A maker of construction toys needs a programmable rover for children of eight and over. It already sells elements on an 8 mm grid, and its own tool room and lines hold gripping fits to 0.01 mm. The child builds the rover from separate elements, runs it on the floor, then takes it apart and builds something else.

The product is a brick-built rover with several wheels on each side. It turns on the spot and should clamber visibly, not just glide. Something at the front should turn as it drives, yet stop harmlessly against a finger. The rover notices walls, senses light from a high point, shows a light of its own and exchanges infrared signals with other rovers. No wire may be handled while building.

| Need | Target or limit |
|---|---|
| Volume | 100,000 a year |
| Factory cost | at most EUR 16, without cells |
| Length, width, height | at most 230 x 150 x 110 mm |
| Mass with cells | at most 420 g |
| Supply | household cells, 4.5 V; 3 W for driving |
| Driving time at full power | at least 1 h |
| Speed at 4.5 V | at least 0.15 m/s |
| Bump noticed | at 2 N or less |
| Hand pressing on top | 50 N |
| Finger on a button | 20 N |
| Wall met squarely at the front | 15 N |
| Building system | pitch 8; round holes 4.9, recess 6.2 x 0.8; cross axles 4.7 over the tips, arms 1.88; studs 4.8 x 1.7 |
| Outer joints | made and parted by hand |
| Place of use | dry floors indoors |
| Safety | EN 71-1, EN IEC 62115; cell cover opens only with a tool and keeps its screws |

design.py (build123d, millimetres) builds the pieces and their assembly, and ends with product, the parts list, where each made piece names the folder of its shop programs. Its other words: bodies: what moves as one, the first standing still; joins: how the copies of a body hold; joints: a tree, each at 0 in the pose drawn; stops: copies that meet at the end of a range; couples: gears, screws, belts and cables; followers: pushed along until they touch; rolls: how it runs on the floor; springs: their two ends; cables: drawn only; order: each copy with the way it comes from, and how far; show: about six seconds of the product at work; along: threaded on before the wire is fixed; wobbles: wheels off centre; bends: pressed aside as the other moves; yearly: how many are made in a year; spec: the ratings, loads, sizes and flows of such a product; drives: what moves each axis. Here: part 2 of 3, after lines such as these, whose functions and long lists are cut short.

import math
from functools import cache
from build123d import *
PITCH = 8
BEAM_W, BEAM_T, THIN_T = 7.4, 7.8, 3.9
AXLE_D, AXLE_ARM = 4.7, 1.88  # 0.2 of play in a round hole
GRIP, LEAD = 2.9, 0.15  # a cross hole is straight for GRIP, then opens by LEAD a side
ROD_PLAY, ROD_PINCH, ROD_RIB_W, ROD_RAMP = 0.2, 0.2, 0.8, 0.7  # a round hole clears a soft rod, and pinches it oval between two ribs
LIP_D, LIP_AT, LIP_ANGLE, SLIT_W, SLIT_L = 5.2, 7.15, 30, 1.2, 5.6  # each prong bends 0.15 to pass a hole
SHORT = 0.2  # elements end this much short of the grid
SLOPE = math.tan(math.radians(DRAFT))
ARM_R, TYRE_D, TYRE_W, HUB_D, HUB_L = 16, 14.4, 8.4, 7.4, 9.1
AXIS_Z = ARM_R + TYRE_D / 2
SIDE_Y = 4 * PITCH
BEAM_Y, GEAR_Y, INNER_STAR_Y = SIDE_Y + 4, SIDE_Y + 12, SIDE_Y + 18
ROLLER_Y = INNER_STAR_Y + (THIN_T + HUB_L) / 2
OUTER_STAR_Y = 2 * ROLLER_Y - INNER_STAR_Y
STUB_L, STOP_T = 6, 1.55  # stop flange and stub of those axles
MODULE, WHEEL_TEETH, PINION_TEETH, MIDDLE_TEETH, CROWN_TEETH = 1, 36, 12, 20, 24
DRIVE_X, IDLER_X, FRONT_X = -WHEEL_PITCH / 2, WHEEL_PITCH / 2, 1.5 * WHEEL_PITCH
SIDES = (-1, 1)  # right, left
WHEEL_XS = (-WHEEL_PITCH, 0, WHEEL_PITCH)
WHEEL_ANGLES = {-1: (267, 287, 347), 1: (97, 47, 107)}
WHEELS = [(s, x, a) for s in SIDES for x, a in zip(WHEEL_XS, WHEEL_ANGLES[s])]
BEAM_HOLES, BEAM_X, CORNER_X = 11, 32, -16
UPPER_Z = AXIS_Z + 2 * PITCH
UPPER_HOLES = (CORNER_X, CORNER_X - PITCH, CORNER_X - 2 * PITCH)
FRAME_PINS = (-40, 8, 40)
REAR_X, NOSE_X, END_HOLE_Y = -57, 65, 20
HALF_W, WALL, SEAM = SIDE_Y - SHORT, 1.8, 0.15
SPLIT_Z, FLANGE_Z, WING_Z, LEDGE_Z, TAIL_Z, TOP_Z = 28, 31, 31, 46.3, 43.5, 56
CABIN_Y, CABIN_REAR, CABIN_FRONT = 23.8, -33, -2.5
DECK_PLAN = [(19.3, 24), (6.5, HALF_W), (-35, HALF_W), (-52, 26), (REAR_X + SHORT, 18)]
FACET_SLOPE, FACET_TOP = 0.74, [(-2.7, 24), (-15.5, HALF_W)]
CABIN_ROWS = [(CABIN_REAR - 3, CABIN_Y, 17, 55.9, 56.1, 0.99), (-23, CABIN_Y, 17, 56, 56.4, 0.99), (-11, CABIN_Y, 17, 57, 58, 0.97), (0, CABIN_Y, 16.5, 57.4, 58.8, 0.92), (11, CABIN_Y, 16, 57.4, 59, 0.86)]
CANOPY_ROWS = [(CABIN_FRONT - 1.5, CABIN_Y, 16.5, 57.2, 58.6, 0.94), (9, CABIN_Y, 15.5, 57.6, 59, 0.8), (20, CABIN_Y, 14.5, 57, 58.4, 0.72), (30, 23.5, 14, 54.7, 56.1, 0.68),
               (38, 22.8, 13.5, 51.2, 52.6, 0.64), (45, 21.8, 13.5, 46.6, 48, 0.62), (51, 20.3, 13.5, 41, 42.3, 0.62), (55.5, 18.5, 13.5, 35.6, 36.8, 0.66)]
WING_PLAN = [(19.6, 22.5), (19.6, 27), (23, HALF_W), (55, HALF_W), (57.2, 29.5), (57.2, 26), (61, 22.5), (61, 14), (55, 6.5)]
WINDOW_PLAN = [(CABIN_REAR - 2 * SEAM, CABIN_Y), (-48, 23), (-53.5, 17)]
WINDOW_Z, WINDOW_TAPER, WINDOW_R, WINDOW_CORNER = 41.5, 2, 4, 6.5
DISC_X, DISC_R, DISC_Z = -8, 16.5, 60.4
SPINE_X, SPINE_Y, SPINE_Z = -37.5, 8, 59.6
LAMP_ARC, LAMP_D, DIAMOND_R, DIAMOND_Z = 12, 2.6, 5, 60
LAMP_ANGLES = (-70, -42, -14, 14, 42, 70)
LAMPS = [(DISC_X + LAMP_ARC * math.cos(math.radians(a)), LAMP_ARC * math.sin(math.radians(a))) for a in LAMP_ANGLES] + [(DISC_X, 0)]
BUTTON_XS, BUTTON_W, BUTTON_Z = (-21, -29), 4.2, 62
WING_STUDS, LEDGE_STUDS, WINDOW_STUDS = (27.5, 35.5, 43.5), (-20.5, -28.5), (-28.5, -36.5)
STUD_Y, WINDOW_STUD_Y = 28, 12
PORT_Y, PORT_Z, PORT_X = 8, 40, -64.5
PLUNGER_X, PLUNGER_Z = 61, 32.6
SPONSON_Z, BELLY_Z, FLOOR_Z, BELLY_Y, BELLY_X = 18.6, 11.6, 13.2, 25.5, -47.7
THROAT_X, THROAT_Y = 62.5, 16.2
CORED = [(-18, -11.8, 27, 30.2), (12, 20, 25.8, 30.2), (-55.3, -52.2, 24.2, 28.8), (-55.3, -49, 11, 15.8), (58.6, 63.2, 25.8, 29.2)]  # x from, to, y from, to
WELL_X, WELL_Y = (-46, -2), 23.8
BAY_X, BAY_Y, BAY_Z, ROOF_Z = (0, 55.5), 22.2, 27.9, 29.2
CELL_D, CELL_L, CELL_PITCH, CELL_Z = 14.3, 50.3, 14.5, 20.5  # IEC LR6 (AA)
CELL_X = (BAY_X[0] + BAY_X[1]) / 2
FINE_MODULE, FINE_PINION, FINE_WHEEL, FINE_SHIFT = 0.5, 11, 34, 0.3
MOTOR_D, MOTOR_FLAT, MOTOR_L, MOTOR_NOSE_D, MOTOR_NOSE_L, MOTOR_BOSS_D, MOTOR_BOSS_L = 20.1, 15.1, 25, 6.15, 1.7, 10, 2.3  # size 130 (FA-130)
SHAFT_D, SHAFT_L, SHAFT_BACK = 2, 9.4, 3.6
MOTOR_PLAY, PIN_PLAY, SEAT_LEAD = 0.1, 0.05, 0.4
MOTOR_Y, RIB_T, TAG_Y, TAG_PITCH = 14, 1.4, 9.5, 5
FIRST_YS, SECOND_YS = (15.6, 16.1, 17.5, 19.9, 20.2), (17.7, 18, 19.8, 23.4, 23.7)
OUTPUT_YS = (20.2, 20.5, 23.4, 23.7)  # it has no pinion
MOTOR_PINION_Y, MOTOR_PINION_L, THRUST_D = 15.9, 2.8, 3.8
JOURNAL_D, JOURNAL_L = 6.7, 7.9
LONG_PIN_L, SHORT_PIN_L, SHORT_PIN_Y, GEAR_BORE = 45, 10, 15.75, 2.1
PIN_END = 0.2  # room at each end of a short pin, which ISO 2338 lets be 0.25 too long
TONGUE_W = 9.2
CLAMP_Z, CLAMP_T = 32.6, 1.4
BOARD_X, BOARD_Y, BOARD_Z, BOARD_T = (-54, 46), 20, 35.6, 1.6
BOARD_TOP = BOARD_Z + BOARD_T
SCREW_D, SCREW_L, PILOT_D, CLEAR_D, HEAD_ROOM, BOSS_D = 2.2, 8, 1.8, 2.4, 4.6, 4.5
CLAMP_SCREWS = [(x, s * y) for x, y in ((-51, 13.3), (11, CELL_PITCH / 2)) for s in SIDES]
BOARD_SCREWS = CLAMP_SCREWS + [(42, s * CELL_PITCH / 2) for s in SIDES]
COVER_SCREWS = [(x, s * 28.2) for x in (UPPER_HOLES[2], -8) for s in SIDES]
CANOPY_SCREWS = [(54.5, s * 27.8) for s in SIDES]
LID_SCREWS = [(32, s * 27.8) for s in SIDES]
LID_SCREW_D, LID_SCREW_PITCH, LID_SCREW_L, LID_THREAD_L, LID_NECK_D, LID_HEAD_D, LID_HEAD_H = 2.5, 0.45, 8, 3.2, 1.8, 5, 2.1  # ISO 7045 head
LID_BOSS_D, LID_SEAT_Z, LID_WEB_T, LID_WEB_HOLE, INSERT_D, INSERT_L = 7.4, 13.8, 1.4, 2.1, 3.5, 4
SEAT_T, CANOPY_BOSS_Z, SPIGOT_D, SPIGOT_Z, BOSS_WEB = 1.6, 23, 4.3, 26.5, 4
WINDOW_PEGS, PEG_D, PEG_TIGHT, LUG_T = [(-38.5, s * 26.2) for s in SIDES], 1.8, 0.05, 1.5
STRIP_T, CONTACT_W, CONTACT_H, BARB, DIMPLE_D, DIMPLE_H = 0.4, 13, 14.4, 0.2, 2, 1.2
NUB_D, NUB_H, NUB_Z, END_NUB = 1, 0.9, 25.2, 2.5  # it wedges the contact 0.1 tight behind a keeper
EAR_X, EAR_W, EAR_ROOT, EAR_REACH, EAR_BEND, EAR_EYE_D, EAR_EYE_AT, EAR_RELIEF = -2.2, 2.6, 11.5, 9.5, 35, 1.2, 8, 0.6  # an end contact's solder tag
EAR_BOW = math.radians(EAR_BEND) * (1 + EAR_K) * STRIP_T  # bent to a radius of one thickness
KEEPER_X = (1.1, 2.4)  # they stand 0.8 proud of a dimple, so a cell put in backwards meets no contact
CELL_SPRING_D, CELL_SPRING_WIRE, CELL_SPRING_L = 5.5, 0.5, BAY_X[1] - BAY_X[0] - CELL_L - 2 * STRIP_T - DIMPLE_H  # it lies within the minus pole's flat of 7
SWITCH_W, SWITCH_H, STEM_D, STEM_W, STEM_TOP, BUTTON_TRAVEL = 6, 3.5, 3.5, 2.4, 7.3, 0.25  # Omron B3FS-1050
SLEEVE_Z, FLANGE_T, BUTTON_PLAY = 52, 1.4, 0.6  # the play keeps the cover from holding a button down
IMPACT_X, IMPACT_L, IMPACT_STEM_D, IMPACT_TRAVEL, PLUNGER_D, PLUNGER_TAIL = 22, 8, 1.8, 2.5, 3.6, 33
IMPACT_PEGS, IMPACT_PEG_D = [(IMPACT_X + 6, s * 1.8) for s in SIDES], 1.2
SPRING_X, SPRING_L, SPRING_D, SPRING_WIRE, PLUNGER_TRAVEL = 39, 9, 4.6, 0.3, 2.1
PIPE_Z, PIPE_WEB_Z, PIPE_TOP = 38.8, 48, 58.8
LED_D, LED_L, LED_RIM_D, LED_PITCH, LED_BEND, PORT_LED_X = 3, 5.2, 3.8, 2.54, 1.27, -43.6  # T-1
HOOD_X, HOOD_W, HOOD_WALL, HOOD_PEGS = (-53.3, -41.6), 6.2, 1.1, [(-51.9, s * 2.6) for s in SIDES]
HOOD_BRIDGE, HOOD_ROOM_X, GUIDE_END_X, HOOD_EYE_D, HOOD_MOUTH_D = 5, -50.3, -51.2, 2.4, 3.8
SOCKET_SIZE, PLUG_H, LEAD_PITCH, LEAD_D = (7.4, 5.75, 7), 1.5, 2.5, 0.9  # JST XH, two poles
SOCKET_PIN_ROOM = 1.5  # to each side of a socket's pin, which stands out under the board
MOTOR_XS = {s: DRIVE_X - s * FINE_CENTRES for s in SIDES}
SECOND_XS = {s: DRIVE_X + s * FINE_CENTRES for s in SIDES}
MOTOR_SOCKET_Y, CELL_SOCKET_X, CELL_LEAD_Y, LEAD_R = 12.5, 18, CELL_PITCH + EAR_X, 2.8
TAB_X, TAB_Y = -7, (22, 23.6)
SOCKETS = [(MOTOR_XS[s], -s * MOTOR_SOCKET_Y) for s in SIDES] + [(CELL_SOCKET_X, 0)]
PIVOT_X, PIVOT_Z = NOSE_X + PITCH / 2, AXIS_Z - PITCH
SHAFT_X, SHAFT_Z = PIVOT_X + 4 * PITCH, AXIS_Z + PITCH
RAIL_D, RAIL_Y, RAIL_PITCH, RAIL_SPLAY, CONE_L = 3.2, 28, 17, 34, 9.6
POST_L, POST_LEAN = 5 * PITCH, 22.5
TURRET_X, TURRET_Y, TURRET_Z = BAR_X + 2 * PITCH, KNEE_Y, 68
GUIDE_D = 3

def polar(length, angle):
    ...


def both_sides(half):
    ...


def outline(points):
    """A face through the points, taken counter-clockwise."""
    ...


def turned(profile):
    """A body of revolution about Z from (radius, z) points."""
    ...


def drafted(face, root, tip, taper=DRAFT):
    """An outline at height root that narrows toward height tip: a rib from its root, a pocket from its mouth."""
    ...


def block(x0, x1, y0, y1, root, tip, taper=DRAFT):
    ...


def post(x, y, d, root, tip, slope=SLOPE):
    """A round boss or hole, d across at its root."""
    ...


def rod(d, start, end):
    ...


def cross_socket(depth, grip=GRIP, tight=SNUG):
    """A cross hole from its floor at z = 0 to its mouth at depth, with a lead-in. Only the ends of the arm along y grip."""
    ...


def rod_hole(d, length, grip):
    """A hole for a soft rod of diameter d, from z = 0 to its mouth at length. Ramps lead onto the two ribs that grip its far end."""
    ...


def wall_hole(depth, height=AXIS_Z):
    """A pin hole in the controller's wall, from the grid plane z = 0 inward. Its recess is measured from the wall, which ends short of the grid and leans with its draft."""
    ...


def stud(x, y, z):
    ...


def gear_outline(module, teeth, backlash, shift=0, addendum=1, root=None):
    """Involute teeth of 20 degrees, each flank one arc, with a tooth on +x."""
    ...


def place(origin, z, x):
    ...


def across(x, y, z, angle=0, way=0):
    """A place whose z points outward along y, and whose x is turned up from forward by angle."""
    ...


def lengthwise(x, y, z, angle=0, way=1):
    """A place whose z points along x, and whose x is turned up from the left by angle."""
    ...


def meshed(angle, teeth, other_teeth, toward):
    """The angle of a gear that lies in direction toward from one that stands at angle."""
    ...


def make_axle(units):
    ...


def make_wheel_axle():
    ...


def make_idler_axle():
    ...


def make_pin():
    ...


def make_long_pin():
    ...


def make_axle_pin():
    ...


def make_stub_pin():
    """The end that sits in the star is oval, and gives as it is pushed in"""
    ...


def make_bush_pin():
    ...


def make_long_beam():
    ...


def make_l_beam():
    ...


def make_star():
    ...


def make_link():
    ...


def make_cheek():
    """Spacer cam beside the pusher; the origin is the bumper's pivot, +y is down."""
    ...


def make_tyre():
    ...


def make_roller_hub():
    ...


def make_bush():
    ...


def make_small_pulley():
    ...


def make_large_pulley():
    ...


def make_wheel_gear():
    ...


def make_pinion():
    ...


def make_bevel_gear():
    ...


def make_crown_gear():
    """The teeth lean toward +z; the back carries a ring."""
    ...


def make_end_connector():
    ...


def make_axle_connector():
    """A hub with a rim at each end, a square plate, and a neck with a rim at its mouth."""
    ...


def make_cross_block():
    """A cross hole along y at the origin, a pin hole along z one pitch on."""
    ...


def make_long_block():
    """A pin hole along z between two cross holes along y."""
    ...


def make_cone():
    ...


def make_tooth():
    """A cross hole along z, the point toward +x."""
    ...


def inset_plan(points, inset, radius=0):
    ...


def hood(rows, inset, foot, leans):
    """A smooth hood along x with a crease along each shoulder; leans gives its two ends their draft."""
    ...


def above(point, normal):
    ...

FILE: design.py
@cache
def cover_body(inset):
    """The silver cover as one solid: outside at inset 0, its room at WALL."""
    (x0, y0), (x1, y1) = FACET_TOP
    rear_fall = (LEDGE_Z - TAIL_Z) / (CABIN_REAR - REAR_X)
    with BuildPart() as part:
        add(drafted(inset_plan(both_sides(DECK_PLAN), inset, 6), SPLIT_Z - inset, LEDGE_Z - inset))
        for s in SIDES:
            normal = Vector(FACET_SLOPE, s * FACET_SLOPE * (x0 - x1) / (y1 - y0), 1).normalized()
            add(above(Vector(x0, s * y0, LEDGE_Z) - normal * inset, normal), mode=Mode.SUBTRACT)
        add(above((CABIN_REAR, 0, LEDGE_Z - inset), (-rear_fall, 0, 1)), mode=Mode.SUBTRACT)
        add(hood(CABIN_ROWS, inset, FLANGE_Z + 4, (0, 0)))
        with BuildSketch(Plane.XZ):  # the lamps' disc
            with BuildLine():
                foot, brow = (DISC_X + DISC_R + 4 - inset, TOP_Z - 1.5 - inset), (DISC_X + DISC_R - 1 - inset / 3, DISC_Z - 1 - inset)
                Bezier((DISC_X, DISC_Z - inset), (DISC_X + LAMP_ARC / 2, DISC_Z - inset), brow)
                Bezier(brow, (brow[0] + 2.5, brow[1] - 0.3), foot)
                Polyline(foot, (DISC_X, foot[1]), (DISC_X, DISC_Z - inset))
            make_face()
        revolve(axis=Axis((DISC_X, 0, 0), (0, 0, 1)))
        add(block(SPINE_X - 1 + inset, DISC_X, -SPINE_Y - 0.5 + inset, SPINE_Y + 0.5 - inset, TOP_Z - 1.2 - inset, SPINE_Z - inset, 30))
    return part.part


@cache
def front_seam(way):
    """All that lies ahead of (1) or behind (-1) the seam between cover and canopy."""
    gap = -way * 1.6 * SEAM
    with BuildSketch() as sketch:
        with Locations((CABIN_FRONT + gap + way * 35, 0)):
            Rectangle(70, 2 * (CABIN_Y + 0.5) if way > 0 else 3 * SIDE_Y)
        with Locations((DISC_X, 0)):
            Circle(DISC_R + gap, mode=Mode.SUBTRACT if way > 0 else Mode.ADD)
        fillet([v for v in sketch.vertices() if abs(v.X) < DISC_R and abs(v.Y) < CABIN_Y], 4 - gap)
    return drafted(sketch.sketch.face(), DISC_Z + 1, SPLIT_Z - 2)


def window_tongue(s, gap):
    with BuildSketch() as sketch:
        with Locations((WINDOW_STUDS[0] - PITCH / 2, s * WINDOW_STUD_Y)):
            SlotCenterToCenter(PITCH, 6.2 + 2 * gap)
    return sketch.sketch.face()


def spine_plan(gap):
    return outline(both_sides([(CABIN_REAR + 5, SPINE_Y + gap), (SPINE_X - 0.4 - gap, SPINE_Y + gap)]))


@cache
def window_opening():
    with BuildPart() as part:
        add(drafted(inset_plan(both_sides(WINDOW_PLAN), -0.45, WINDOW_CORNER), DISC_Z + 1, WINDOW_Z - 2))
        add(drafted(spine_plan(0), TOP_Z - 5, DISC_Z + 2), mode=Mode.SUBTRACT)
        add([drafted(window_tongue(s, SEAM), TOP_Z - 4, DISC_Z + 1, 0) for s in SIDES])
    return part.part


def button_ways():
    """Square sleeves, each with a lead-in from below."""
    half, mouth = BUTTON_W / 2 + 0.35, BUTTON_W / 2 + 0.85
    return [way for x in BUTTON_XS for way in (block(x - half, x + half, -half, half, SLEEVE_Z - 0.1, DISC_Z + 1), block(x - mouth, x + mouth, -mouth, mouth, SLEEVE_Z - 0.1, SLEEVE_Z + 1, 35))]


def port_bores():
    """They grip the light guides only where they pass the wall."""
    inner = REAR_X + 2.4
    return [lengthwise(inner, s * PORT_Y, PORT_Z, way=-1) * rod_hole(GUIDE_D, inner - PORT_X, GRIP) for s in SIDES]


def peg(x, y, d, root, tip):
    """A round pin that points down, with a lead-in."""
    return Pos(x, y) * turned([(0, root), (d / 2, root), (d / 2, tip + 0.3), (d / 2 - 0.3, tip), (0, tip)])


def make_cover():
    inner = SIDE_Y - LIP_AT + 0.1
    with BuildPart() as inside:  # pin-hole ribs, screw bosses and button sleeve
        for s in SIDES:
            add(block(UPPER_HOLES[2] - 3.6, UPPER_HOLES[0] + 3.6, s * (inner - 0.05), s * (inner + 1.45), LEDGE_Z - 1, UPPER_Z - 3.6))
        for x, y in COVER_SCREWS:  # a web ties each boss to the wall, and leaves no feather edge on the core
            add([post(x, y, BOSS_D + 0.3, LEDGE_Z - 1, SPLIT_Z), block(x - BOSS_WEB / 2, x + BOSS_WEB / 2, y, math.copysign(HALF_W, y), LEDGE_Z - 1, SPLIT_Z)])
        add(block(BUTTON_XS[1] - 3.9, BUTTON_XS[0] + 3.9, -3.9, 3.9, SPINE_Z - 1, SLEEVE_Z))
        add([post(x, y, PEG_D + 1.6, LEDGE_Z - 1, WINDOW_Z + LUG_T) for x, y in WINDOW_PEGS])
        add(cover_body(WALL / 2), mode=Mode.INTERSECT)
    with BuildPart() as part:
        add(cover_body(0))
        add(drafted(outline(both_sides([(-36, HALF_W - 0.1), (REAR_X + 3, HALF_W - 0.1), (REAR_X + SHORT + 0.1, HALF_W - 3)])), SPLIT_Z, FLANGE_Z))
        add(cover_body(WALL), mode=Mode.SUBTRACT)
        add(inside.part)
        add([front_seam(1), window_opening()], mode=Mode.SUBTRACT)
        add([peg(x, y, SPIGOT_D, SPLIT_Z, SPIGOT_Z) for x, y in COVER_SCREWS])  # they locate it in the lower housing
        add([peg(x, y, PEG_D, WINDOW_Z + LUG_T, WINDOW_Z - 0.4) for x, y in WINDOW_PEGS])
        add(Pos(DISC_X, 0) * drafted(outline([polar(DIAMOND_R, a) for a in (0, 90, 180, 270)]), DISC_Z + 0.1, DIAMOND_Z, 20), mode=Mode.SUBTRACT)
        add([stud(x, s * STUD_Y, LEDGE_Z) for x in LEDGE_STUDS for s in SIDES])
        add([rod(AXLE_D, (REAR_X + 1, s * PORT_Y, PORT_Z), (PORT_X, s * PORT_Y, PORT_Z)) for s in SIDES])
        add(port_bores(), mode=Mode.SUBTRACT)
        add([across(x, s * SIDE_Y, UPPER_Z) * wall_hole(PITCH, UPPER_Z) for x in UPPER_HOLES for s in SIDES], mode=Mode.SUBTRACT)
        add([post(x, y, PILOT_D, SPIGOT_Z, SPIGOT_Z + 7.4) for x, y in COVER_SCREWS], mode=Mode.SUBTRACT)
        add([post(x, y, LAMP_D, TOP_Z, DISC_Z + 1, 0) for x, y in LAMPS], mode=Mode.SUBTRACT)
        add(button_ways(), mode=Mode.SUBTRACT)
    return part.part


@cache
def canopy_body(inset):
    rows = CANOPY_ROWS
    if inset:
        nose = rows[-1]
        rows = [*rows[:-1], (nose[0] - inset * 1.1, nose[1] + inset / 2, nose[2], nose[3] + inset * 1.3, nose[4] + inset * 1.3, nose[5])]
    return hood(rows, inset, ROOF_Z - inset, (0, -0.05))


def plunger_way():
    nose, half = CANOPY_ROWS[-1][0], PLUNGER_D / 2 + 0.8
    return block(nose - 4, nose + 2, -half, half, ROOF_Z - 1, PLUNGER_Z + PLUNGER_D / 2 + 0.2, 5)


def make_canopy():
    wing = both_sides(WING_PLAN)
    with BuildPart() as part:
        add(canopy_body(0))
        add(drafted(outline(wing), ROOF_Z, WING_Z, 0))
        add(canopy_body(WALL), mode=Mode.SUBTRACT)
        add(front_seam(-1), mode=Mode.SUBTRACT)
        for s in SIDES:
            add(block(WING_PLAN[2][0], WING_PLAN[3][0] - 3.5, s * (HALF_W - 1.3), s * HALF_W, ROOF_Z, SPLIT_Z))
            add(block(TAB_X, CABIN_FRONT + 1, s * TAB_Y[0], s * TAB_Y[1], ROOF_Z, LEDGE_Z - WALL - 0.3))  # the cover's ledge holds this tab down
        add([stud(x, s * STUD_Y, WING_Z) for x in WING_STUDS for s in SIDES])
        add([post(x, y, BOSS_D + 0.1, ROOF_Z, CANOPY_BOSS_Z) for x, y in CANOPY_SCREWS])
        add([post(x, y, PILOT_D, CANOPY_BOSS_Z, WING_Z - 1.05, 0) for x, y in CANOPY_SCREWS], mode=Mode.SUBTRACT)
        add(plunger_way(), mode=Mode.SUBTRACT)
    return part.part


@cache
def window_body(inset):
    plan = [(CABIN_REAR + 8, CABIN_Y + 0.4), *WINDOW_PLAN[1:]]
    with BuildPart() as part:
        lean = (TOP_Z - WINDOW_Z) * math.tan(math.radians(WINDOW_TAPER))
        loft([Pos(0, 0, z - inset) * inset_plan(both_sides(plan), inset + more, WINDOW_CORNER) for z, more in ((WINDOW_Z, 0), (TOP_Z, lean))], ruled=True)
        fillet([e for e in part.edges().group_by(Axis.Z)[-1] if e.center().X < CABIN_REAR + 5], WINDOW_R - inset)
    return part.part


def window_front():
    return block(CABIN_REAR - SEAM, 0, -SIDE_Y, SIDE_Y, DISC_Z, WINDOW_Z - 1)


def window_notches():
    """Room for the port hood, below the cover's deck"""
    half = HOOD_W / 2 + 0.3
    return [block(REAR_X, HOOD_ROOM_X, s * PORT_Y - half, s * PORT_Y + half, WINDOW_Z - 1, PORT_Z + half, 5) for s in SIDES]


def make_rear_window():
    with BuildPart() as part:
        add(window_body(0))
        add(window_body(WALL), mode=Mode.SUBTRACT)
        add(window_front(), mode=Mode.SUBTRACT)
        add([drafted(window_tongue(s, 0), TOP_Z - WALL, TOP_Z, 0) for s in SIDES])
        add(drafted(spine_plan(SEAM), TOP_Z - 3, DISC_Z, 0), mode=Mode.SUBTRACT)
        add([stud(x, s * WINDOW_STUD_Y, TOP_Z) for x in WINDOW_STUDS for s in SIDES])
        for s in SIDES:  # legs that the cover's ledge holds down on the lower housing
            add(block(-48, -44.5, s * 21.6, s * 25.4, WINDOW_Z, SPLIT_Z))
            add(block(-48, -44.5, s * 21.6, s * 25.4, WINDOW_Z, WINDOW_Z + 1))
        with BuildSketch(Plane.XY.offset(WINDOW_Z)):  # lugs that are pressed on the cover's pegs
            for x, y in WINDOW_PEGS:
                with Locations((x, y)):
                    Circle(2)
                with Locations((x, y - math.copysign(1.8, y))):
                    Rectangle(4, 3.6)
        extrude(amount=LUG_T)
        add([post(x, y, PEG_D - PEG_TIGHT, WINDOW_Z, WINDOW_Z + LUG_T, 0) for x, y in WINDOW_PEGS], mode=Mode.SUBTRACT)
        add(window_notches(), mode=Mode.SUBTRACT)
    return part.part


# ---------------------------------------------------------------- controller: chassis, all
def seat(d, x, y0, y1):
    """A split seat along y, with a lead-in to each of its halves."""
    r = d / 2
    with BuildPart() as part:
        with BuildSketch(Plane.XZ.offset(-max(y0, y1))):
            with Locations((x, AXIS_Z)):
                Circle(r)
                Polygon(*both_sides([(r + SEAT_LEAD, 0.01), (r - SEAT_LEAD, 1.5 * SEAT_LEAD), (SEAT_LEAD - r, 1.5 * SEAT_LEAD), (-r - SEAT_LEAD, 0.01)]), align=None)
        extrude(amount=abs(y1 - y0))
    return part.part


def notches():
    """The seats that lower housing and motor clamp share, split at the height of the axes."""
    rib = MOTOR_Y + RIB_T + 1
    seats = [seat(SHAFT_D + PIN_PLAY, DRIVE_X, -rib, rib)]
    for s in SIDES:
        seats += [seat(MOTOR_NOSE_D + MOTOR_PLAY, MOTOR_XS[s], s * (MOTOR_Y - 1), s * rib),
                  seat(SHAFT_D + 0.6, MOTOR_XS[s], s * (MOTOR_Y - MOTOR_L), s * (MOTOR_Y - MOTOR_L - SHAFT_BACK - 0.3)),
                  seat(SHAFT_D + PIN_PLAY, SECOND_XS[s], s * (SHORT_PIN_Y - PIN_END), s * (SHORT_PIN_Y + SHORT_PIN_L + PIN_END)),
                  seat(JOURNAL_D + 0.2, DRIVE_X, s * (WELL_Y - 1), s * SIDE_Y)]
    return seats


def bulkhead(s, x0, x1, root):
    """The rib that holds one motor's nose and the long pin, with a stop for the other motor's back and a block for the short pin."""
    x, back = SECOND_XS[s], MOTOR_L + MOTOR_BOSS_L - MOTOR_Y + MOTOR_PLAY
    return [block(x0, x1, s * MOTOR_Y, s * (FIRST_YS[0] - 0.05), root, AXIS_Z), block(x - 3.5, x + 3.5, s * back, s * (MOTOR_Y + 0.5), root, AXIS_Z),
            block(x - 2.1, x + 2.1, s * (MOTOR_Y + 0.5), s * SECOND_YS[0], root, AXIS_Z)]


def housing_plan():
    nose = NOSE_X - SHORT
    return both_sides([(THROAT_X, THROAT_Y), (nose, THROAT_Y), (nose, HALF_W - 3), (nose - 3, HALF_W), (REAR_X + 3, HALF_W), (REAR_X + SHORT, HALF_W - 3)])


def bay_ends():
    """Turns what is drawn for the rear end of the cell bay round to its front end."""
    return Pos(), Pos(2 * CELL_X, 0) * Rot(0, 0, 180)


def make_lower_housing():
    inner, deep = SIDE_Y - LIP_AT + 0.1, AXIS_Z - 3.1
    with BuildPart() as part:
        add(drafted(outline(housing_plan()), SPLIT_Z, SPONSON_Z))
        add(block(BELLY_X, THROAT_X, -BELLY_Y, BELLY_Y, SPLIT_Z, BELLY_Z))
        add(block(BAY_X[0] - 1.4, BAY_X[1] + 1.2, -BAY_Y - 1.4, BAY_Y + 1.4, SPLIT_Z, ROOF_Z))
        # cell bay, with its lid's rebate and room for the lid's bosses
        add(block(BAY_X[0] - 1.2, BAY_X[1] + 1.4, -SIDE_Y, SIDE_Y, BELLY_Z, FLOOR_Z), mode=Mode.SUBTRACT)
        add([post(x, y, LID_BOSS_D + 0.5, BELLY_Z, SPONSON_Z) for x, y in LID_SCREWS], mode=Mode.SUBTRACT)
        grow = SLOPE * (BAY_Z - FLOOR_Z)
        add(block(BAY_X[0] - grow, BAY_X[1] + grow, -BAY_Y - grow, BAY_Y + grow, FLOOR_Z, BAY_Z), mode=Mode.SUBTRACT)
        for end in bay_ends():  # keepers for the contacts, and a slot in the roof for the solder tag
            ribs = [block(*KEEPER_X, s * (BAY_Y - 2.6), s * (BAY_Y + 1), BAY_Z, FLOOR_Z + 2) for s in SIDES]
            ribs += [block(-0.6, 2, s * (CELL_PITCH + CONTACT_W / 2), s * (BAY_Y + 1), BAY_Z, FLOOR_Z + 2) for s in SIDES]
            ribs += [block(*KEEPER_X, CELL_PITCH / 2 - 2.2, CELL_PITCH / 2 + 2.2, BAY_Z, FLOOR_Z + 2), block(-0.6, 2, CELL_PITCH / 2 - 0.75, CELL_PITCH / 2 + 0.75, BAY_Z, FLOOR_Z + 2)]
            ribs += [block(*KEEPER_X, y - 1.5, y + 1.5, BAY_Z, NUB_Z - 1) for y in (CELL_PITCH + END_NUB, -CELL_PITCH / 2)]
            add([end * rib for rib in ribs])
            add(end * block(1.4, 6.4, CELL_LEAD_Y - EAR_W / 2 - 0.3, CELL_LEAD_Y + EAR_W / 2 + 0.3, BAY_Z, ROOF_Z, 0), mode=Mode.SUBTRACT)
        # gear well, with ribs and cradles up to the axes
        add(block(*WELL_X, -WELL_Y - 0.1, WELL_Y + 0.1, SPLIT_Z, FLOOR_Z), mode=Mode.SUBTRACT)
        for s in SIDES:
            add(bulkhead(s, WELL_X[0] - 0.5, WELL_X[1] + 0.5, FLOOR_Z))
            add(block(WELL_X[0] - 0.5, WELL_X[1] + 0.5, s * 5, s * (5 + RIB_T), FLOOR_Z, AXIS_Z - 4))
        add([across(MOTOR_XS[s], s * MOTOR_Y, AXIS_Z) * motor_case(MOTOR_PLAY) for s in SIDES], mode=Mode.SUBTRACT)
        for s in SIDES:  # slots for the clamp's bearing caps
            add(block(DRIVE_X - TONGUE_W / 2 - 0.1, DRIVE_X + TONGUE_W / 2 + 0.1, s * (WELL_Y - 1), s * (SIDE_Y + 1), SPLIT_Z, AXIS_Z), mode=Mode.SUBTRACT)
            add(block(SECOND_XS[s] - 2, SECOND_XS[s] + 2, s * (WELL_Y - 1), s * (WELL_Y + 1.6), SPLIT_Z, AXIS_Z), mode=Mode.SUBTRACT)
            add(block(SECOND_XS[s] - 1.5, SECOND_XS[s] + 1.5, s * WELL_Y, s * (SHORT_PIN_Y + SHORT_PIN_L + PIN_END + 0.1), SPLIT_Z, AXIS_Z), mode=Mode.SUBTRACT)
        add(notches(), mode=Mode.SUBTRACT)
        # thick places are cored out from below, the one behind the gear well from above
        for s in SIDES:
            add([block(x0, x1, s * y0, s * y1, SPONSON_Z, SPLIT_Z - WALL) for x0, x1, y0, y1 in CORED], mode=Mode.SUBTRACT)
            add(block(BAY_X[1] + 2.6, THROAT_X - 1.6, s * (THROAT_Y + 0.2), s * (BELLY_Y - 1.6), BELLY_Z, SPONSON_Z + 0.3), mode=Mode.SUBTRACT)
        add(block(REAR_X + 1.8, WELL_X[0] - 1.6, -9.5, 9.5, SPLIT_Z, SPONSON_Z + 1.6), mode=Mode.SUBTRACT)
        add(block(BAY_X[1] + 2.6, THROAT_X - 1.6, -THROAT_Y + 1, THROAT_Y - 1, BELLY_Z, SPLIT_Z - 1.6), mode=Mode.SUBTRACT)
        # pin holes, with pockets behind them for the pins' lips
        for s in SIDES:
            for x in FRAME_PINS:
                add(block(x - 3.05, x + 3.05, s * (inner - 1.3), s * (inner + 0.05), SPLIT_Z, deep), mode=Mode.SUBTRACT)
            add([across(x, s * SIDE_Y, AXIS_Z) * wall_hole(LIP_AT + 0.3) for x in FRAME_PINS], mode=Mode.SUBTRACT)
            add([across(x, s * SIDE_Y, AXIS_Z) * wall_hole(STUB_L + 0.4) for x in (*WHEEL_XS, IDLER_X)], mode=Mode.SUBTRACT)
            for x, way in ((REAR_X, -1), (NOSE_X, 1)):
                add(block(x - way * (LIP_AT - 0.15), x - way * (LIP_AT + 1.15), s * (END_HOLE_Y - 3.05), s * (END_HOLE_Y + 3.05), SPLIT_Z, deep), mode=Mode.SUBTRACT)
                add(lengthwise(x, s * END_HOLE_Y, AXIS_Z, way=way) * wall_hole(LIP_AT + 0.3), mode=Mode.SUBTRACT)
        # the plunger's guides
        way = PLUNGER_D / 2 + 0.125
        for x, floor in ((SPRING_X - RIB_T, PLUNGER_Z), (SPRING_X + SPRING_L + RIB_T, PLUNGER_Z - way)):
            add(block(x, x + RIB_T, -3.6, 3.6, ROOF_Z, PLUNGER_Z + 1))
            add([rod(2 * way, (x, 0, PLUNGER_Z), (x + RIB_T, 0, PLUNGER_Z)), block(x - 1, x + RIB_T + 1, -way, way, floor, BOARD_Z, 0)], mode=Mode.SUBTRACT)
        # screw posts, towers and pilot holes
        for x, y in BOARD_SCREWS:
            add(post(x, y, BOSS_D + 0.1, SPLIT_Z, CLAMP_Z + CLAMP_T if (x, y) in CLAMP_SCREWS else BOARD_Z))
            if x > BAY_X[0]:
                add(post(x, y, BOSS_D - 0.5, BAY_Z, BAY_Z - 0.6))
            add(post(x, y, PILOT_D, BOARD_Z, BOARD_TOP - SCREW_L - 0.8), mode=Mode.SUBTRACT)
        for screws, floor, d in ((COVER_SCREWS, SPIGOT_Z, SPIGOT_D + 0.25), (CANOPY_SCREWS, CANOPY_BOSS_Z, BOSS_D + 0.4)):
            add([post(x, y, HEAD_ROOM, SPONSON_Z, floor - SEAT_T) for x, y in screws], mode=Mode.SUBTRACT)
            add([post(x, y, CLEAR_D, floor - SEAT_T, floor, 0) for x, y in screws], mode=Mode.SUBTRACT)
            add([post(x, y, d, SPLIT_Z, floor) for x, y in screws], mode=Mode.SUBTRACT)
        add([post(x, y, INSERT_D, SPONSON_Z, SPONSON_Z + INSERT_L + 1.5, 0) for x, y in LID_SCREWS], mode=Mode.SUBTRACT)
    return part.part


def make_motor_clamp():
    top, edge = CLAMP_Z + CLAMP_T, WELL_Y + 1.45
    rear, front = CLAMP_SCREWS[1], CLAMP_SCREWS[3]
    plan = [(front[0] + 3.6, front[1] + 3.6), (WELL_X[1] - 1.2, front[1] + 3.6), (WELL_X[1] - 1.2, TAB_Y[0] - 0.6), (TAB_X - 0.6, TAB_Y[0] - 0.6), (TAB_X - 0.6, edge),
            (WELL_X[0] + 2.2, edge), (WELL_X[0] + 2.2, rear[1] + 3.6), (rear[0] - 3.4, rear[1] + 3.6)]
    with BuildPart() as part:
        add(drafted(outline(both_sides(plan)), CLAMP_Z, top, 0))
        for s in SIDES:
            add(bulkhead(s, WELL_X[0] + 2.2, WELL_X[1] - 1.2, CLAMP_Z))
            add(block(SECOND_XS[s] - 1.9, SECOND_XS[s] + 1.9, s * (WELL_Y - 0.1), s * edge, CLAMP_Z, AXIS_Z))
            add(block(DRIVE_X - TONGUE_W / 2, DRIVE_X + TONGUE_W / 2, s * (WELL_Y - 0.1), s * edge, CLAMP_Z, AXIS_Z))
            add(block(DRIVE_X - TONGUE_W / 2 + 0.05, DRIVE_X + TONGUE_W / 2 - 0.05, s * (WELL_Y + 0.5), s * (HALF_W - 0.1), SPLIT_Z, AXIS_Z))
            add(block(DRIVE_X - TONGUE_W / 2 + 0.05, DRIVE_X + TONGUE_W / 2 - 0.05, s * (WELL_Y + 0.5), s * (edge + 0.3), SPLIT_Z, top))
            add(block(WELL_X[0] + 4, WELL_X[1] - 4, s * 3, s * (3 + RIB_T), CLAMP_Z, AXIS_Z + (MOTOR_FLAT + MOTOR_PLAY) / 2))
        add(notches(), mode=Mode.SUBTRACT)
        add(block(BUTTON_XS[1] - 2, BUTTON_XS[0] + 2, -RIB_T / 2, RIB_T / 2, top, BOARD_Z))  # backs the board under the buttons
        for s in SIDES:  # windows that the motors' plugs pass through, each with a notch for the outer pin of the socket above it
            add(block(MOTOR_XS[s] - 4.5, MOTOR_XS[s] + 4.5, -s * (TAG_Y - 2.6), -s * (MOTOR_Y - 0.7), CLAMP_Z, top, 0), mode=Mode.SUBTRACT)
            add(block(MOTOR_XS[s] - SOCKET_PIN_ROOM, MOTOR_XS[s] + SOCKET_PIN_ROOM, -s * MOTOR_SOCKET_Y, -s * (MOTOR_SOCKET_Y + LEAD_PITCH / 2 + SOCKET_PIN_ROOM), CLAMP_Z, top, 0), mode=Mode.SUBTRACT)
        for x, y in CLAMP_SCREWS:
            add(post(x, y, BOSS_D + 2.3, top, BOARD_Z))
            add(post(x, y, BOSS_D + 0.25, CLAMP_Z, top), mode=Mode.SUBTRACT)
            add(post(x, y, CLEAR_D, top, BOARD_Z, 0), mode=Mode.SUBTRACT)
    return part.part


def make_cell_lid():
    """Each screw cuts its way once through the web of its boss; after that its neck slides there, and its thread can't come back."""
    web = LID_SEAT_Z + LID_WEB_T
    with BuildPart() as part:
        with BuildSketch(Plane.XY.offset(BELLY_Z)):
            with Locations((CELL_X, 0)):
                RectangleRounded(BAY_X[1] - BAY_X[0] + 2, 2 * BELLY_Y - 0.4, 1)
            with Locations((LID_SCREWS[0][0], 0)):
                SlotCenterToCenter(2 * LID_SCREWS[1][1], LID_BOSS_D, rotation=90)
        extrude(amount=FLOOR_Z - BELLY_Z)
        for s in SIDES:  # ribs between the cells, and lips that locate the lid
            add(block(6, BAY_X[1] - 6, s * (CELL_PITCH / 2 - 0.55), s * (CELL_PITCH / 2 + 0.55), FLOOR_Z, FLOOR_Z + 2.8))
            add(block(6, BAY_X[1] - 6, s * (BAY_Y - 1.1), s * BAY_Y, FLOOR_Z, FLOOR_Z + 2))
        for x, y in LID_SCREWS:
            add([post(x, y, LID_BOSS_D, FLOOR_Z, web), post(x, y, LID_BOSS_D - 1.6, web, SPONSON_Z)])
            add([post(x, y, LID_HEAD_D + 0.4, BELLY_Z, LID_SEAT_Z), post(x, y, LID_WEB_HOLE, LID_SEAT_Z, web, 0), post(x, y, LID_SCREW_D + 0.4, SPONSON_Z, web)], mode=Mode.SUBTRACT)
    return part.part


def fine_teeth(teeth):
    return gear_outline(FINE_MODULE, teeth, 0.1, FINE_SHIFT if teeth == FINE_PINION else -FINE_SHIFT)


def make_motor_pinion():
    with BuildPart() as part:
        extrude(fine_teeth(FINE_PINION), MOTOR_PINION_L, dir=(0, 0, 1))
        Cylinder(SHAFT_D / 2 - 0.025, PITCH, mode=Mode.SUBTRACT)  # 0.05 tight, and the knurl of the shaft bites deeper
    return part.part


def cluster(ys):
    """Wheel and pinion in one. It runs on a small collar at each end, which keeps its teeth and its gate clear of what stands beside them."""
    _, back, step, front, end = (y - ys[0] for y in ys)
    with BuildPart() as part:
        extrude(Pos(0, 0, back) * fine_teeth(FINE_WHEEL), step - back, dir=(0, 0, 1))
        extrude(Pos(0, 0, step) * fine_teeth(FINE_PINION), front - step, dir=(0, 0, 1))
        add(post(0, 0, THRUST_D, 0, end, 0))
        add(post(0, 0, GEAR_BORE, 0, end, 0), mode=Mode.SUBTRACT)
    return part.part


def make_cluster_gear():
    return cluster(FIRST_YS)


def make_second_cluster():
    return cluster(SECOND_YS)


def make_output_gear():
    _, back, front, end = (y - OUTPUT_YS[0] for y in OUTPUT_YS)
    floor = SIDE_Y - PITCH - OUTPUT_YS[0]
    with BuildPart() as part:
        extrude(Pos(0, 0, back) * fine_teeth(FINE_WHEEL), front - back, dir=(0, 0, 1))
        add([post(0, 0, THRUST_D, 0, back, 0), post(0, 0, TONGUE_W, front, end, 0), post(0, 0, JOURNAL_D, end, end + JOURNAL_L)])
        add(post(0, 0, GEAR_BORE, 0, LONG_PIN_L / 2 - OUTPUT_YS[0] + 0.4, 0), mode=Mode.SUBTRACT)  # the long pin's end holds it in mesh
        add(Pos(0, 0, floor) * cross_socket(end + JOURNAL_L - floor + 0.1), mode=Mode.SUBTRACT)
    return part.part

def make_button():
    foot, shoulder, socket = BOARD_TOP + SWITCH_H + 1, SLEEVE_Z - BUTTON_PLAY - FLANGE_T, (STEM_W - PEG_TIGHT) / 2
    with BuildPart() as part:
        add(block(-BUTTON_W / 2, BUTTON_W / 2, -BUTTON_W / 2, BUTTON_W / 2, shoulder + FLANGE_T, BUTTON_Z))
        chamfer(part.edges().group_by(Axis.Z)[-1], 0.5)
        add(post(0, 0, 6.8, shoulder, shoulder + FLANGE_T, 0))
        add(post(0, 0, 5.8, shoulder, foot))
        add(block(-socket, socket, -socket, socket, foot, BOARD_TOP + STEM_TOP, 0), mode=Mode.SUBTRACT)  # the square stem sets it true to its sleeve
        add(post(0, 0, 2, foot, SLEEVE_Z + 3), mode=Mode.SUBTRACT)
    return part.part


def make_plunger():
    """It lies along z, with z counted as the product's x. Its collar stops it on the front guide, its cross bar on the canopy."""
    r, collar, bar = PLUNGER_D / 2, SPRING_X + SPRING_L, PLUNGER_X - 3.5
    with BuildPart() as part:
        add(turned([(0, PLUNGER_TAIL), (r, PLUNGER_TAIL), (r, collar), (2.7, collar), (2.7, collar + RIB_T), (r, collar + RIB_T), (r, bar), (2.2, bar), (2.2, PLUNGER_X - 1.2), (1.2, PLUNGER_X), (0, PLUNGER_X)]))
        add(block(-5, 5, -1.3, 1.3, bar, bar + 1.6, 0))
        add(block(-r, r, -r, r, collar + RIB_T, bar, 0))  # square, so that it can't turn
    return part.part


def make_light_pipe():
    with BuildPart() as part:
        with BuildSketch(Plane.XY.offset(PIPE_WEB_Z)):
            with Locations(*[Pos(DISC_X, 0) * Rot(0, 0, a) * Pos(LAMP_ARC / 2, 0) for a in LAMP_ANGLES]):
                Rectangle(LAMP_ARC, 1.6)
            with Locations((DISC_X, 0)):
                Circle(5)
        extrude(amount=1.6)
        add([post(DISC_X, s * 3.9, 2, PIPE_WEB_Z, BOARD_TOP) for s in SIDES])  # legs that stand on the board
        for x, y in LAMPS:
            tip, neck = LAMP_D / 2 + 0.02, PIPE_TOP - 2
            add(Pos(x, y) * turned([(0, PIPE_Z), (1.3, PIPE_Z), (1.5, PIPE_WEB_Z), (tip, neck), (tip, PIPE_TOP), (0, PIPE_TOP)]))
    return part.part


def make_port_hood():
    """Two black sleeves that shut light sensor and red lamp in, so that each sees only the end of its light guide. A shoulder stops the guide short of the lens."""
    half, room, bore, eye = HOOD_W / 2, HOOD_W / 2 - HOOD_WALL, (GUIDE_D + ROD_PLAY) / 2, HOOD_EYE_D / 2
    socket = turned([(0, HOOD_X[0]), (HOOD_MOUTH_D / 2, HOOD_X[0]), (bore, HOOD_X[0] + ROD_RAMP), (bore, GUIDE_END_X), (eye, GUIDE_END_X), (eye, HOOD_ROOM_X + 1), (0, HOOD_ROOM_X + 1)])
    with BuildPart() as part:
        add(block(HOOD_X[0], HOOD_X[0] + HOOD_BRIDGE, -PORT_Y, PORT_Y, BOARD_TOP, BOARD_TOP + RIB_T, 0))
        for y in (-PORT_Y, PORT_Y):
            add(block(*HOOD_X, y - half, y + half, BOARD_TOP, PORT_Z + half))
            add(block(HOOD_ROOM_X, HOOD_X[1] - HOOD_WALL, y - room - 0.05, y + room + 0.05, BOARD_TOP, PORT_Z + room), mode=Mode.SUBTRACT)
            add(lengthwise(0, y, PORT_Z) * socket, mode=Mode.SUBTRACT)
        add([peg(x, y, PEG_D, BOARD_TOP, BOARD_Z) for x, y in HOOD_PEGS])
    return part.part


def contact_plan(dimples):
    """The flat outline, with a barb on each side that bites into the bay; +y goes in first. An end contact has a tag between two reliefs."""
    half = (dimples[-1] - dimples[0] + CONTACT_W) / 2
    side = [(half - 0.1, 0), (half - 0.1, CONTACT_H - 5), (half + BARB, CONTACT_H - 4.5), (half - 0.4, CONTACT_H)]
    ear = [(EAR_W / 2 + EAR_RELIEF, CONTACT_H), (EAR_W / 2 + EAR_RELIEF, EAR_ROOT - EAR_RELIEF), (EAR_W / 2, EAR_ROOT - EAR_RELIEF), (EAR_W / 2, EAR_ROOT + EAR_BOW + EAR_REACH)]
    tag = [*[(EAR_X + x, y) for x, y in ear], *[(EAR_X - x, y) for x, y in reversed(ear)]] if dimples == END_DIMPLES else []
    return [*side, *tag, *[(-x, y) for x, y in reversed(side)]]


def ear_place():
    """The underside of the solder tag, from the end of its bend."""
    return Pos(EAR_X, EAR_ROOT, 2 * STRIP_T) * Rot(EAR_BEND, 0, 0) * Pos(0, 0, -2 * STRIP_T)


def embosses(dimples):
    """A dimple meets a cell's plus pole, or centres the spring that meets its minus pole; the nub wedges the contact in."""
    foot = BAY_Z - CONTACT_H
    return [*[(x, CELL_Z - foot, DIMPLE_D, DIMPLE_H) for x in dimples], (END_NUB if len(dimples) == 1 else 0, NUB_Z - foot, NUB_D, NUB_H)]


def contact(dimples):
    with BuildPart() as part:
        extrude(outline(contact_plan(dimples)), STRIP_T, dir=(0, 0, 1))
        for x, y, d, high in embosses(dimples):
            for z, mode in ((STRIP_T, Mode.ADD), (0, Mode.SUBTRACT)):
                add(Pos(x, y) * turned([(0, z), (d / 2 + high, z), (d / 2, z + high), (0, z + high)]), mode=mode)
    return part.part


END_DIMPLES, LINK_DIMPLES = (0,), (-CELL_PITCH / 2, CELL_PITCH / 2)


def make_end_contact():
    """Its tag leans up through the bay's roof, so that the lead is soldered on in the open."""
    with BuildPart() as part:
        add(contact(END_DIMPLES))
        add(block(EAR_X - EAR_W / 2 - 0.1, EAR_X + EAR_W / 2 + 0.1, EAR_ROOT, 2 * CONTACT_H, 0, STRIP_T, 0), mode=Mode.SUBTRACT)
        with BuildSketch(Plane.XZ.offset(-EAR_ROOT)):
            with Locations((EAR_X, STRIP_T / 2)):
                Rectangle(EAR_W, STRIP_T)
        revolve(axis=Axis((0, EAR_ROOT, 2 * STRIP_T), (1, 0, 0)), revolution_arc=EAR_BEND)
        with BuildSketch(Plane(ear_place())):
            Rectangle(EAR_W, EAR_REACH, align=(Align.CENTER, Align.MIN))
            with Locations((0, EAR_EYE_AT)):
                Circle(EAR_EYE_D / 2, mode=Mode.SUBTRACT)
        extrude(amount=STRIP_T)
    return part.part


def make_link_contact():
    return contact(LINK_DIMPLES)


def coil(d, wire, length):
    with BuildPart() as part:
        with BuildSketch():
            Circle(d / 2)
            Circle(d / 2 - wire, mode=Mode.SUBTRACT)
        extrude(amount=length)
    return part.part


def make_spring():
    return coil(SPRING_D, SPRING_WIRE, SPRING_L)


def make_cell_spring():
    return coil(CELL_SPRING_D, CELL_SPRING_WIRE, CELL_SPRING_L)


BOARD_PLAN = both_sides([(BOARD_X[1], BOARD_Y - 5), (BOARD_X[1] - 8, BOARD_Y), (BOARD_X[0] + 3, BOARD_Y), (BOARD_X[0], BOARD_Y - 3)])
PEG_HOLES = [*[(x, y, IMPACT_PEG_D + 0.1) for x, y in IMPACT_PEGS], *[(x, y, PEG_D - PEG_TIGHT) for x, y in HOOD_PEGS]]


def make_board():
    with BuildPart() as part:
        with BuildSketch():
            add(outline(BOARD_PLAN))
            with Locations(*BOARD_SCREWS):
                Circle(CLEAR_D / 2, mode=Mode.SUBTRACT)
            for x, y, d in PEG_HOLES:
                with Locations((x, y)):
                    Circle(d / 2, mode=Mode.SUBTRACT)
        extrude(amount=BOARD_T)
    return part.part


# ---------------------------------------------------------------- bought parts, all
def motor_case(play=0):
    with BuildPart() as part:
        with BuildSketch():
            Circle((MOTOR_D + play) / 2)
            Rectangle(MOTOR_D + play, MOTOR_FLAT + play, mode=Mode.INTERSECT)
        extrude(amount=-MOTOR_L)
    return part.part


def make_motor():
    """Its solder tags stand on the flat toward +y."""
    with BuildPart() as part:
        add(motor_case())
        add([post(0, 0, MOTOR_NOSE_D, 0, MOTOR_NOSE_L, 0), post(0, 0, MOTOR_BOSS_D, -MOTOR_L, -MOTOR_L - MOTOR_BOSS_L, 0)])
        with Locations(*[(s * TAG_PITCH / 2, MOTOR_FLAT / 2, -MOTOR_Y - TAG_Y) for s in SIDES]):
            Box(1.5, 2.6, 0.4)
        add(post(0, 0, SHAFT_D + 0.04, MOTOR_NOSE_L, -MOTOR_L - MOTOR_BOSS_L, 0), mode=Mode.SUBTRACT)
    return part.part


def make_motor_shaft():
    return post(0, 0, SHAFT_D, -MOTOR_L - SHAFT_BACK, SHAFT_L, 0)


def make_cell():
    r = CELL_D / 2
    return turned([(0, 0), (r - 0.4, 0), (r, 0.5), (r, CELL_L - 1.7), (r - 0.4, CELL_L - 1.2), (2.55, CELL_L - 1.2), (2.55, CELL_L), (0, CELL_L)])


def make_screw():
    r, head = SCREW_D / 2, 2.1
    with BuildPart() as part:
        add(turned([(0, -SCREW_L), (0.2, -SCREW_L), (r, 1.76 - SCREW_L), (r, 0), (head, 0), (head, 1.06), (1.4, 1.83), (0, 1.83)]))
        with Locations(Pos(0, 0, 1.83), Pos(0, 0, 1.83) * Rot(0, 0, 90)):
            Box(2.2, 0.5, 2, mode=Mode.SUBTRACT)
    return part.part


def make_lid_screw():
    r, neck, head, start = LID_SCREW_D / 2, LID_NECK_D / 2, LID_HEAD_D / 2, LID_THREAD_L - LID_SCREW_L
    with BuildPart() as part:
        add(turned([(0, -LID_SCREW_L), (neck, -LID_SCREW_L), (r, 0.35 - LID_SCREW_L), (r, start), (neck, start), (neck, 0), (head, 0), (head, 1.2), (1.7, LID_HEAD_H), (0, LID_HEAD_H)]))
        with Locations(Pos(0, 0, LID_HEAD_H), Pos(0, 0, LID_HEAD_H) * Rot(0, 0, 90)):
            Box(2.8, 0.6, 2.4, mode=Mode.SUBTRACT)
    return part.part


def make_insert():
    return turned([(LID_SCREW_D / 2, 0), (INSERT_D / 2, 0), (INSERT_D / 2, -INSERT_L), (LID_SCREW_D / 2, -INSERT_L)])


def make_port_led():
    """A 3 mm lamp or phototransistor that looks along z; its legs are bent down, toward -y, to the board."""
    with BuildPart() as part:
        add([post(0, 0, LED_RIM_D, LED_BEND, LED_BEND + 1, 0), post(0, 0, LED_D, LED_BEND, LED_BEND + LED_L - LED_D / 2, 0)])
        with Locations((0, 0, LED_BEND + LED_L - LED_D / 2)):
            Sphere(LED_D / 2)
        for x in (-LED_PITCH / 2, LED_PITCH / 2):
            add([block(x - 0.25, x + 0.25, -0.25, 0.25, 0, LED_BEND, 0), block(x - 0.25, x + 0.25, BOARD_TOP - PORT_Z, 0.25, -0.25, 0.25, 0)])
    return part.part


def make_dowel(length):
    r = SHAFT_D / 2
    return turned([(0, 0), (r - 0.2, 0), (r, 0.2), (r, length - 0.2), (r - 0.2, length), (0, length)])


def make_switch():
    with BuildPart() as part:
        add(block(-SWITCH_W / 2, SWITCH_W / 2, -SWITCH_W / 2, SWITCH_W / 2, 0, SWITCH_H, 0))
        add(post(0, 0, STEM_D + 0.1, 0.6, SWITCH_H, 0), mode=Mode.SUBTRACT)
    return part.part


def make_switch_stem():
    with BuildPart() as part:
        add([post(0, 0, STEM_D, 0.6 + BUTTON_TRAVEL, SWITCH_H + 0.6, 0), block(-STEM_W / 2, STEM_W / 2, -STEM_W / 2, STEM_W / 2, SWITCH_H, STEM_TOP, 0)])
    return part.part


def make_impact_switch():
    half = BOARD_Z - PLUNGER_Z
    with BuildPart() as part:
        add(block(-half, half, -half, half, 0, IMPACT_L, 0))
        add(post(0, 0, IMPACT_STEM_D + 0.1, 1, IMPACT_L, 0), mode=Mode.SUBTRACT)
        add([rod(IMPACT_PEG_D, (y, half, x - IMPACT_X), (y, half + BOARD_T - 0.2, x - IMPACT_X)) for x, y in IMPACT_PEGS])  # they take the push, not the solder
    return part.part


def make_impact_stem():
    return post(0, 0, IMPACT_STEM_D, 1 + IMPACT_TRAVEL, PLUNGER_TAIL - IMPACT_X, 0)


def plug_body(root, tip, tight=0):
    x, y = SOCKET_SIZE[0] / 2 - 0.6 + tight, SOCKET_SIZE[1] / 2 - 0.6 + tight
    with BuildPart() as part:
        add([block(-x, x, -y, y, root, tip, 0), block(-0.6, 0.6, 0, y + 0.6, root, tip, 0)])
    return part.part


def make_socket():
    x, y, z = SOCKET_SIZE
    with BuildPart() as part:
        add(block(-x / 2, x / 2, -y / 2, y / 2, 0, z, 0))
        add(plug_body(1.5, z), mode=Mode.SUBTRACT)
    return part.part


def make_plug():
    x, y, z = SOCKET_SIZE
    with BuildPart() as part:
        add([plug_body(1.5, z, 0.02), block(-x / 2, x / 2, -y / 2, y / 2, z, z + PLUG_H, 0)])
    return part.part


# ---------------------------------------------------------------- where everything sits
def side_angles(s):
    """The angle of each gear of one side, from the wheels back to the motor."""
    pinion = meshed(WHEEL_ANGLES[s][0], WHEEL_TEETH, PINION_TEETH, 0)
    toward_second = 0 if s > 0 else 180
    second = meshed(pinion, FINE_WHEEL, FINE_PINION, toward_second)
    first = meshed(second, FINE_WHEEL, FINE_PINION, toward_second + 180)
    return {"pinion": pinion, "second": second, "first": first, "motor": meshed(first, FINE_WHEEL, FINE_PINION, toward_second + 180)}


ANGLES = {s: side_angles(s) for s in SIDES}
PINION_XS = (DRIVE_X, IDLER_X, FRONT_X)
ROLLERS = [across(x + polar(ARM_R, a + k)[0], s * ROLLER_Y, AXIS_Z + polar(ARM_R, a + k)[1], a + k) for s, x, a in WHEELS for k in (0, 120, 240)]
CELLS = [(CELL_X + way * (BAY_X[0] + STRIP_T - CELL_X), y, way) for y, way in ((-CELL_PITCH, -1), (0, 1), (CELL_PITCH, -1))]  # seat of its spring, way to its plus pole
BAND_RISE = math.degrees(math.atan2(SHAFT_Z - AXIS_Z, SHAFT_X - FRONT_X))
POST_ANGLE, SPARE_PIN_ANGLE = 90 + POST_LEAN, WHEEL_ANGLES[1][0] + 240


def upright(x, y, z):
    return Location((x, y, z))


def hanging(x, y, z):
    return Location((x, y, z), (180, 0, 0))


def on_axis(x, s, y, angle):
    return across(x, s * y, AXIS_Z, angle)


def on_shaft(s, y, way=1):
    return across(SHAFT_X, s * y, SHAFT_Z, 0, s * way)


def on_turret(x, y, angle=0, way=0):
    return across(TURRET_X + x, TURRET_Y + y, TURRET_Z, angle, way or math.copysign(1, y))


def rail_end(s):
    return across(PIVOT_X, s * RAIL_Y, SHAFT_Z, 180 - RAIL_PITCH)


def contact_place(end, y):
    return end * place((BAY_X[0], y, BAY_Z - CONTACT_H), (1, 0, 0), (0, 1, 0))


if __name__ == "__main__":
    axle_short, axle_2, axle_3, axle_4, axle_5, axle_6, axle_11 = (make_axle(n) for n in (1.5, 2, 3, 4, 5, 6, 11))
    wheel_axle, idler_axle, pin, long_pin, axle_pin, bush_pin = make_wheel_axle(), make_idler_axle(), make_pin(), make_long_pin(), make_axle_pin(), make_bush_pin()
    star, tyre, roller_hub, wheel_gear, pinion, crown_gear, bevel_gear = make_star(), make_tyre(), make_roller_hub(), make_wheel_gear(), make_pinion(), make_crown_gear(), make_bevel_gear()
    long_beam, l_beam, link, cheek, bush, small_pulley, large_pulley = make_long_beam(), make_l_beam(), make_link(), make_cheek(), make_bush(), make_small_pulley(), make_large_pulley()
    end_connector, axle_connector, cross_block, long_block, cone, tooth = make_end_connector(), make_axle_connector(), make_cross_block(), make_long_block(), make_cone(), make_tooth()
    motor, motor_shaft, motor_pinion, cluster_gear, output_gear, short_dowel = make_motor(), make_motor_shaft(), make_motor_pinion(), make_cluster_gear(), make_output_gear(), make_dowel(SHORT_PIN_L)
    cell, screw, button, switch, switch_stem, socket, plug = make_cell(), make_screw(), make_button(), make_switch(), make_switch_stem(), make_socket(), make_plug()
    end_contact, link_contact, cell_spring, second_cluster = make_end_contact(), make_link_contact(), make_cell_spring(), make_second_cluster()
    lid_screw, insert, port_led = make_lid_screw(), make_insert(), make_port_led()
    assembly = Compound(children=[
        Location() * make_lower_housing(),  # Lower housing-1
        Location() * make_motor_clamp(),  # Motor clamp-1
        Location() * make_cell_lid(),  # Cell lid-1
        Location() * make_cover(),  # Cover-1
        Location() * make_canopy(),  # Canopy-1
        Location() * make_rear_window(),  # Rear window-1
        Location() * make_light_pipe(),  # Light pipe-1
        upright(0, 0, BOARD_Z) * make_board(),  # Board-1
        Location() * make_port_hood(),  # Port hood-1
        place((PORT_LED_X, PORT_Y, PORT_Z), (-1, 0, 0), (0, -1, 0)) * port_led,  # Light sensor-1
        place((PORT_LED_X, -PORT_Y, PORT_Z), (-1, 0, 0), (0, -1, 0)) * port_led,  # Port lamp-1
        upright(BUTTON_XS[0], 0, 0) * button,  # Run button-1
        upright(BUTTON_XS[1], 0, 0) * button,  # Power button-1
        *[upright(x, 0, BOARD_TOP) * switch for x in BUTTON_XS],  # Button switch
        *[upright(x, 0, BOARD_TOP) * switch_stem for x in BUTTON_XS],  # Button switch stem
        lengthwise(IMPACT_X, 0, PLUNGER_Z) * make_impact_switch(),  # Impact switch-1
        lengthwise(IMPACT_X, 0, PLUNGER_Z) * make_impact_stem(),  # Impact switch stem-1
        lengthwise(0, 0, PLUNGER_Z) * make_plunger(),  # Plunger-1
        lengthwise(SPRING_X, 0, PLUNGER_Z) * make_spring(),  # Plunger spring-1
        *[Location((x, y, BOARD_TOP), 90) * socket for x, y in SOCKETS],  # Socket
        *[Location((x, y, BOARD_TOP), 90) * plug for x, y in SOCKETS],  # Plug
        *[lengthwise(x + way * CELL_SPRING_L, y, CELL_Z, way=way) * cell for x, y, way in CELLS],  # Cell
        *[lengthwise(x, y, CELL_Z, way=way) * cell_spring for x, y, way in CELLS],  # Cell spring
        *[contact_place(end, CELL_PITCH) * end_contact for end in bay_ends()],  # End contact
        *[contact_place(end, -CELL_PITCH / 2) * link_contact for end in bay_ends()],  # Link contact
        *[across(MOTOR_XS[s], s * MOTOR_Y, AXIS_Z, 90 + 90 * s) * motor for s in SIDES],  # Motor
        *[across(MOTOR_XS[s], s * MOTOR_Y, AXIS_Z) * motor_shaft for s in SIDES],  # Motor shaft
        *[on_axis(MOTOR_XS[s], s, MOTOR_PINION_Y, ANGLES[s]["motor"]) * motor_pinion for s in SIDES],  # Motor pinion
        *[on_axis(DRIVE_X, s, FIRST_YS[0], ANGLES[s]["first"]) * cluster_gear for s in SIDES],  # Cluster gear
        *[on_axis(SECOND_XS[s], s, SECOND_YS[0], ANGLES[s]["second"]) * second_cluster for s in SIDES],  # Second cluster gear
        *[on_axis(DRIVE_X, s, OUTPUT_YS[0], ANGLES[s]["pinion"]) * output_gear for s in SIDES],  # Output gear
        across(DRIVE_X, -LONG_PIN_L / 2, AXIS_Z, way=1) * make_dowel(LONG_PIN_L),  # Long gear pin-1
        *[on_axis(SECOND_XS[s], s, SHORT_PIN_Y, 0) * short_dowel for s in SIDES],  # Short gear pin
        *[upright(x, y, BOARD_TOP) * screw for x, y in BOARD_SCREWS],  # Screw
        *[hanging(x, y, SPIGOT_Z - SEAT_T) * screw for x, y in COVER_SCREWS],  # Screw
        *[hanging(x, y, CANOPY_BOSS_Z - SEAT_T) * screw for x, y in CANOPY_SCREWS],  # Screw
        *[hanging(x, y, LID_SEAT_Z) * lid_screw for x, y in LID_SCREWS],  # Lid screw
        *[hanging(x, y, SPONSON_Z) * insert for x, y in LID_SCREWS],  # Insert
        *[on_axis(BEAM_X, s, BEAM_Y, 0) * long_beam for s in SIDES],  # Long beam
        *[across(CORNER_X, s * BEAM_Y, AXIS_Z, 180, 1) * l_beam for s in SIDES],  # Frame L beam
        *[across(x, s * SIDE_Y, z) * pin for s in SIDES for x, z in ((CORNER_X, UPPER_Z), *[(x, AXIS_Z) for x in FRAME_PINS])],  # Pin
        *[on_axis(x, s, SIDE_Y, a) * wheel_axle for s, x, a in WHEELS],  # Wheel axle
        *[on_axis(x, s, GEAR_Y, a) * wheel_gear for s, x, a in WHEELS],  # Wheel gear
        *[on_axis(x, s, y, a) * star for s, x, a in WHEELS for y in (INNER_STAR_Y, OUTER_STAR_Y)],  # Star
        *[at * axle_2 for at in ROLLERS],  # Roller axle
        *[at * roller_hub for at in ROLLERS],  # Roller hub
        *[at * tyre for at in ROLLERS],  # Tyre
        across(WHEEL_XS[0] + polar(PITCH, SPARE_PIN_ANGLE)[0], OUTER_STAR_Y + THIN_T / 2, AXIS_Z + polar(PITCH, SPARE_PIN_ANGLE)[1]) * make_stub_pin(),  # Stub pin-1
